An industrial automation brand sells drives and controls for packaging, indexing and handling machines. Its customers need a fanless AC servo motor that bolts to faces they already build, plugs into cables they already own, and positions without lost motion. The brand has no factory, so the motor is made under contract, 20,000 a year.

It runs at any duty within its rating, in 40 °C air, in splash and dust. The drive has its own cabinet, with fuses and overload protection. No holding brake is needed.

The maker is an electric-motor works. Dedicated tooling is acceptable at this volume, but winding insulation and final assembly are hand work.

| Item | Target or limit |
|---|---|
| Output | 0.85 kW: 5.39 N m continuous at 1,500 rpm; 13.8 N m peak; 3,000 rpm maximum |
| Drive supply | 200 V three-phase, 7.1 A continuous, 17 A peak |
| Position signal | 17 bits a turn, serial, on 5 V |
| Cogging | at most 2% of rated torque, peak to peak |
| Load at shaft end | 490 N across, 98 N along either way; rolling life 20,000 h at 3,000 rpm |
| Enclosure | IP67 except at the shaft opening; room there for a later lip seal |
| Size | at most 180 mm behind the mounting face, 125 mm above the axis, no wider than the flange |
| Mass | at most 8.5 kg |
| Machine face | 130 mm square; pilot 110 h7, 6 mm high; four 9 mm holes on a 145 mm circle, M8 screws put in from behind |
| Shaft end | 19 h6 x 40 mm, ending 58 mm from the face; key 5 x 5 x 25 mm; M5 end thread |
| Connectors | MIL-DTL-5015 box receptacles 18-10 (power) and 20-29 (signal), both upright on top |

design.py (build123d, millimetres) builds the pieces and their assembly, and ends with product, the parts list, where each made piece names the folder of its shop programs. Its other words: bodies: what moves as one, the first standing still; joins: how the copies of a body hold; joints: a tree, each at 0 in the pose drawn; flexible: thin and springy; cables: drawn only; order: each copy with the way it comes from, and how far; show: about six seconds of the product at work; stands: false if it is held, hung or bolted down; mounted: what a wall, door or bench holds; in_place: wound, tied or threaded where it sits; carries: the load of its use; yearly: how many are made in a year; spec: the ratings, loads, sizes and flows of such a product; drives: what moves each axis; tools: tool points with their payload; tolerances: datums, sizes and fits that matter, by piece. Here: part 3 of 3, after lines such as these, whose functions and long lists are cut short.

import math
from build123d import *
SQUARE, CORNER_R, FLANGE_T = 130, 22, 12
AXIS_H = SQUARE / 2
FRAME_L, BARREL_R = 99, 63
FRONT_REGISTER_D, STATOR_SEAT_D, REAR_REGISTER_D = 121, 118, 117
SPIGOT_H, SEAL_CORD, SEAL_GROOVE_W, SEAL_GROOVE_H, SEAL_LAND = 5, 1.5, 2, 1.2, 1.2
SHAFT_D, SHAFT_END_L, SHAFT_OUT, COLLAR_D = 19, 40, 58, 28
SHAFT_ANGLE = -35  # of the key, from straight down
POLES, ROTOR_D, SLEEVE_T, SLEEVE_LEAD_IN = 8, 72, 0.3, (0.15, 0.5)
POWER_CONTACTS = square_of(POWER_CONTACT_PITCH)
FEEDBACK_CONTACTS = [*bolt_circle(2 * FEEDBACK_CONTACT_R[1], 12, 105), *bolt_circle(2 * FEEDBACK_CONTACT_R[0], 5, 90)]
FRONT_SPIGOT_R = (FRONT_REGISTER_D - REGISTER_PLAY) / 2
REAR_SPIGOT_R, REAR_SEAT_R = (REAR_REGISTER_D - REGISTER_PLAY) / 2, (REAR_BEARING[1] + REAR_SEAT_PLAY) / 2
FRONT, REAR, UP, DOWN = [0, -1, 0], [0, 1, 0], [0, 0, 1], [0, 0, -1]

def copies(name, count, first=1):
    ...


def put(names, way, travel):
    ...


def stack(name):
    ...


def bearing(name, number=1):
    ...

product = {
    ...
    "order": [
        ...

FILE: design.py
        put(copies("Frame screw", 4, 5), REAR, 30),
        {"group": "rotor core", "steps": stack("Rotor lamination")},
        {"group": "magnet rotor", "steps": [
            {"put": ["Shaft-1"]},
            put("Balance ring-1", REAR, 100),
            put("@rotor core", REAR, 100),
            put(copies("Magnet", POLES), REAR, 100),
            put("Balance ring-2", REAR, 50),
            put("Magnet sleeve-1", REAR, 100),
            put(bearing("Rear"), REAR, 30)]},
        {"group": "sealed cover", "steps": [{"put": ["Front cover-1"]}, put("Cover O-ring-1", REAR, 15)]},
        {"group": "front end", "steps": [
            {"put": ["Front flange-1"]},
            put("Flange O-ring-1", REAR, 20),
            put(bearing("Front"), FRONT, 40),
            put("@magnet rotor", REAR, 100),
            put("Circlip-1", FRONT, 80),
            put("Bearing shim-1", FRONT, 80),
            put("@sealed cover", FRONT, 80),
            put(copies("Front cover screw", 3), FRONT, 30)]},
        put("@front end", FRONT, 130),
        put(copies("Frame screw", 4), FRONT, 40),
        {"put": ["Cover sealant-1"], "in_place": "poured"},
        # The power harness is soldered and crimped on the bench and threaded through the box, which is held aside for plug and lug
        put("Box gasket-1", UP, 20),
        put("Earth lug-1", UP, 20),
        put("Earth washer-1", UP, 20),
        put("Earth screw-1", UP, 20),
        put("Power plug-1", UP, 30),
        put("Power box-1", UP, 20),
        put("Power gasket-1", UP, 20),
        put(["Power receptacle-1", *copies("Power contact", len(POWER_CONTACTS))], UP, 30),
        put(copies("Serrated washer", 4), UP, 30),
        put(copies("Power box screw", 4), UP, 60),
        {"group": "lamp", "steps": [{"put": ["LED ring-1"]}, put("LED-1", FRONT, 20)]},
        # The bare spindle stands by its table on a ring anvil, and a sleeve presses each bearing on by its inner ring.
        # The outer rings then slide into the housing with epoxy, so no press force passes through balls or glass.
        {"group": "spindle with bearings", "steps": [{"put": ["Encoder spindle-1"]}, put(bearing("Encoder", 2), FRONT, 30), put(bearing("Encoder", 1), FRONT, 30)]},
        {"group": "electronics", "steps": [{"put": ["Encoder board-1"]}, put("Encoder socket-1", REAR, 10), put(["Photodetector-1", "Reticle-1"], FRONT, 10)]},
        {"group": "encoder", "steps": [
            {"put": ["Encoder housing-1"]},
            put("@lamp", REAR, 30),
            put(copies("LED ring screw", 3), FRONT, 20),
            put("@spindle with bearings", REAR, 40),
            put("Code disc-1", REAR, 20),
            put("@electronics", REAR, 20),
            put(copies("Board screw", 3), REAR, 20),
            put("Encoder tether-1", FRONT, 20),
            put(copies("Tether washer", 2, 3), FRONT, 20),
            put(copies("Encoder screw", 2, 3), FRONT, 20)]},
        put("@encoder", REAR, 20),
        put(copies("Tether washer", 2), REAR, 40),
        put(copies("Encoder screw", 2), REAR, 40),
        put("Taper screw-1", REAR, 50),  # tightened once the spindle is phased
        put("Encoder plug-1", UP, 15),
        {"group": "rear cap", "steps": [
            {"put": ["Encoder cover-1"]},
            put("Feedback gasket-1", UP, 20),
            put(["Feedback receptacle-1", *copies("Feedback contact", len(FEEDBACK_CONTACTS))], UP, 30),
            put(copies("Screw seal", 4), UP, 30),
            put(copies("Feedback screw", 4), UP, 40)]},
        put("Cover gasket-1", REAR, 50),
        put("@rear cap", REAR, 50),
        put(copies("Encoder cover screw", 4), REAR, 60),
        put("Nameplate-1", UP, 10),
        put("Nameplate film-1", UP, 10),
        put("Key-1", list(Vector(DOWN).rotate(Axis.Y, SHAFT_ANGLE)), 10),
    ],
    "show": [{"move": {"shaft": 180}, "seconds": 1}, {"move": {"shaft": 90}, "seconds": 0.7}, {"move": {"shaft": 1260}, "seconds": 2.5, "steady": True}, {"move": {"shaft": 0}, "seconds": 2}],
    "carries": [{"on": ["Shaft-1"], "newtons": 490}],
    "stands": False,
    "mounted": ["Front flange-1"],
    "tolerances": {  # the frame's two registers, and the spigots that they locate
        "Frame": {"features": [{"at": [d / 2, 0, z], "size": "H7"} for d, z in ((FRONT_REGISTER_D, SPIGOT_H), (REAR_REGISTER_D, FRAME_L - SPIGOT_H))]},
        "Front flange": {"features": [{"at": [FRONT_SPIGOT_R, 0, FLANGE_T + SPIGOT_H - SEAL_LAND], "size": "js6"}]},
        "Rear bracket": {"features": [{"at": [REAR_SPIGOT_R, 0, SEAL_LAND - SPIGOT_H], "size": "js6"}]},
    },
    "spec": {
        "size": [130, 219, 174], "grams": 7600, "volts": 200, "watts": 850,
        "mates": [["Front flange-1", "PCD 145"], ["Shaft-1", "M5"], ["Key-1", "hub bore 19 H7 with keyway 5 JS9"]],
        "loads": [{"on": "Shaft-1", "newtons": 490, "way": DOWN, "at": [0, -SHAFT_OUT, AXIS_H]},
                  {"on": "Shaft-1", "newtons": 98, "way": REAR, "at": [0, -SHAFT_OUT, AXIS_H]},
                  {"joint": "shaft", "newton_metres": 13.8}],
    },
}
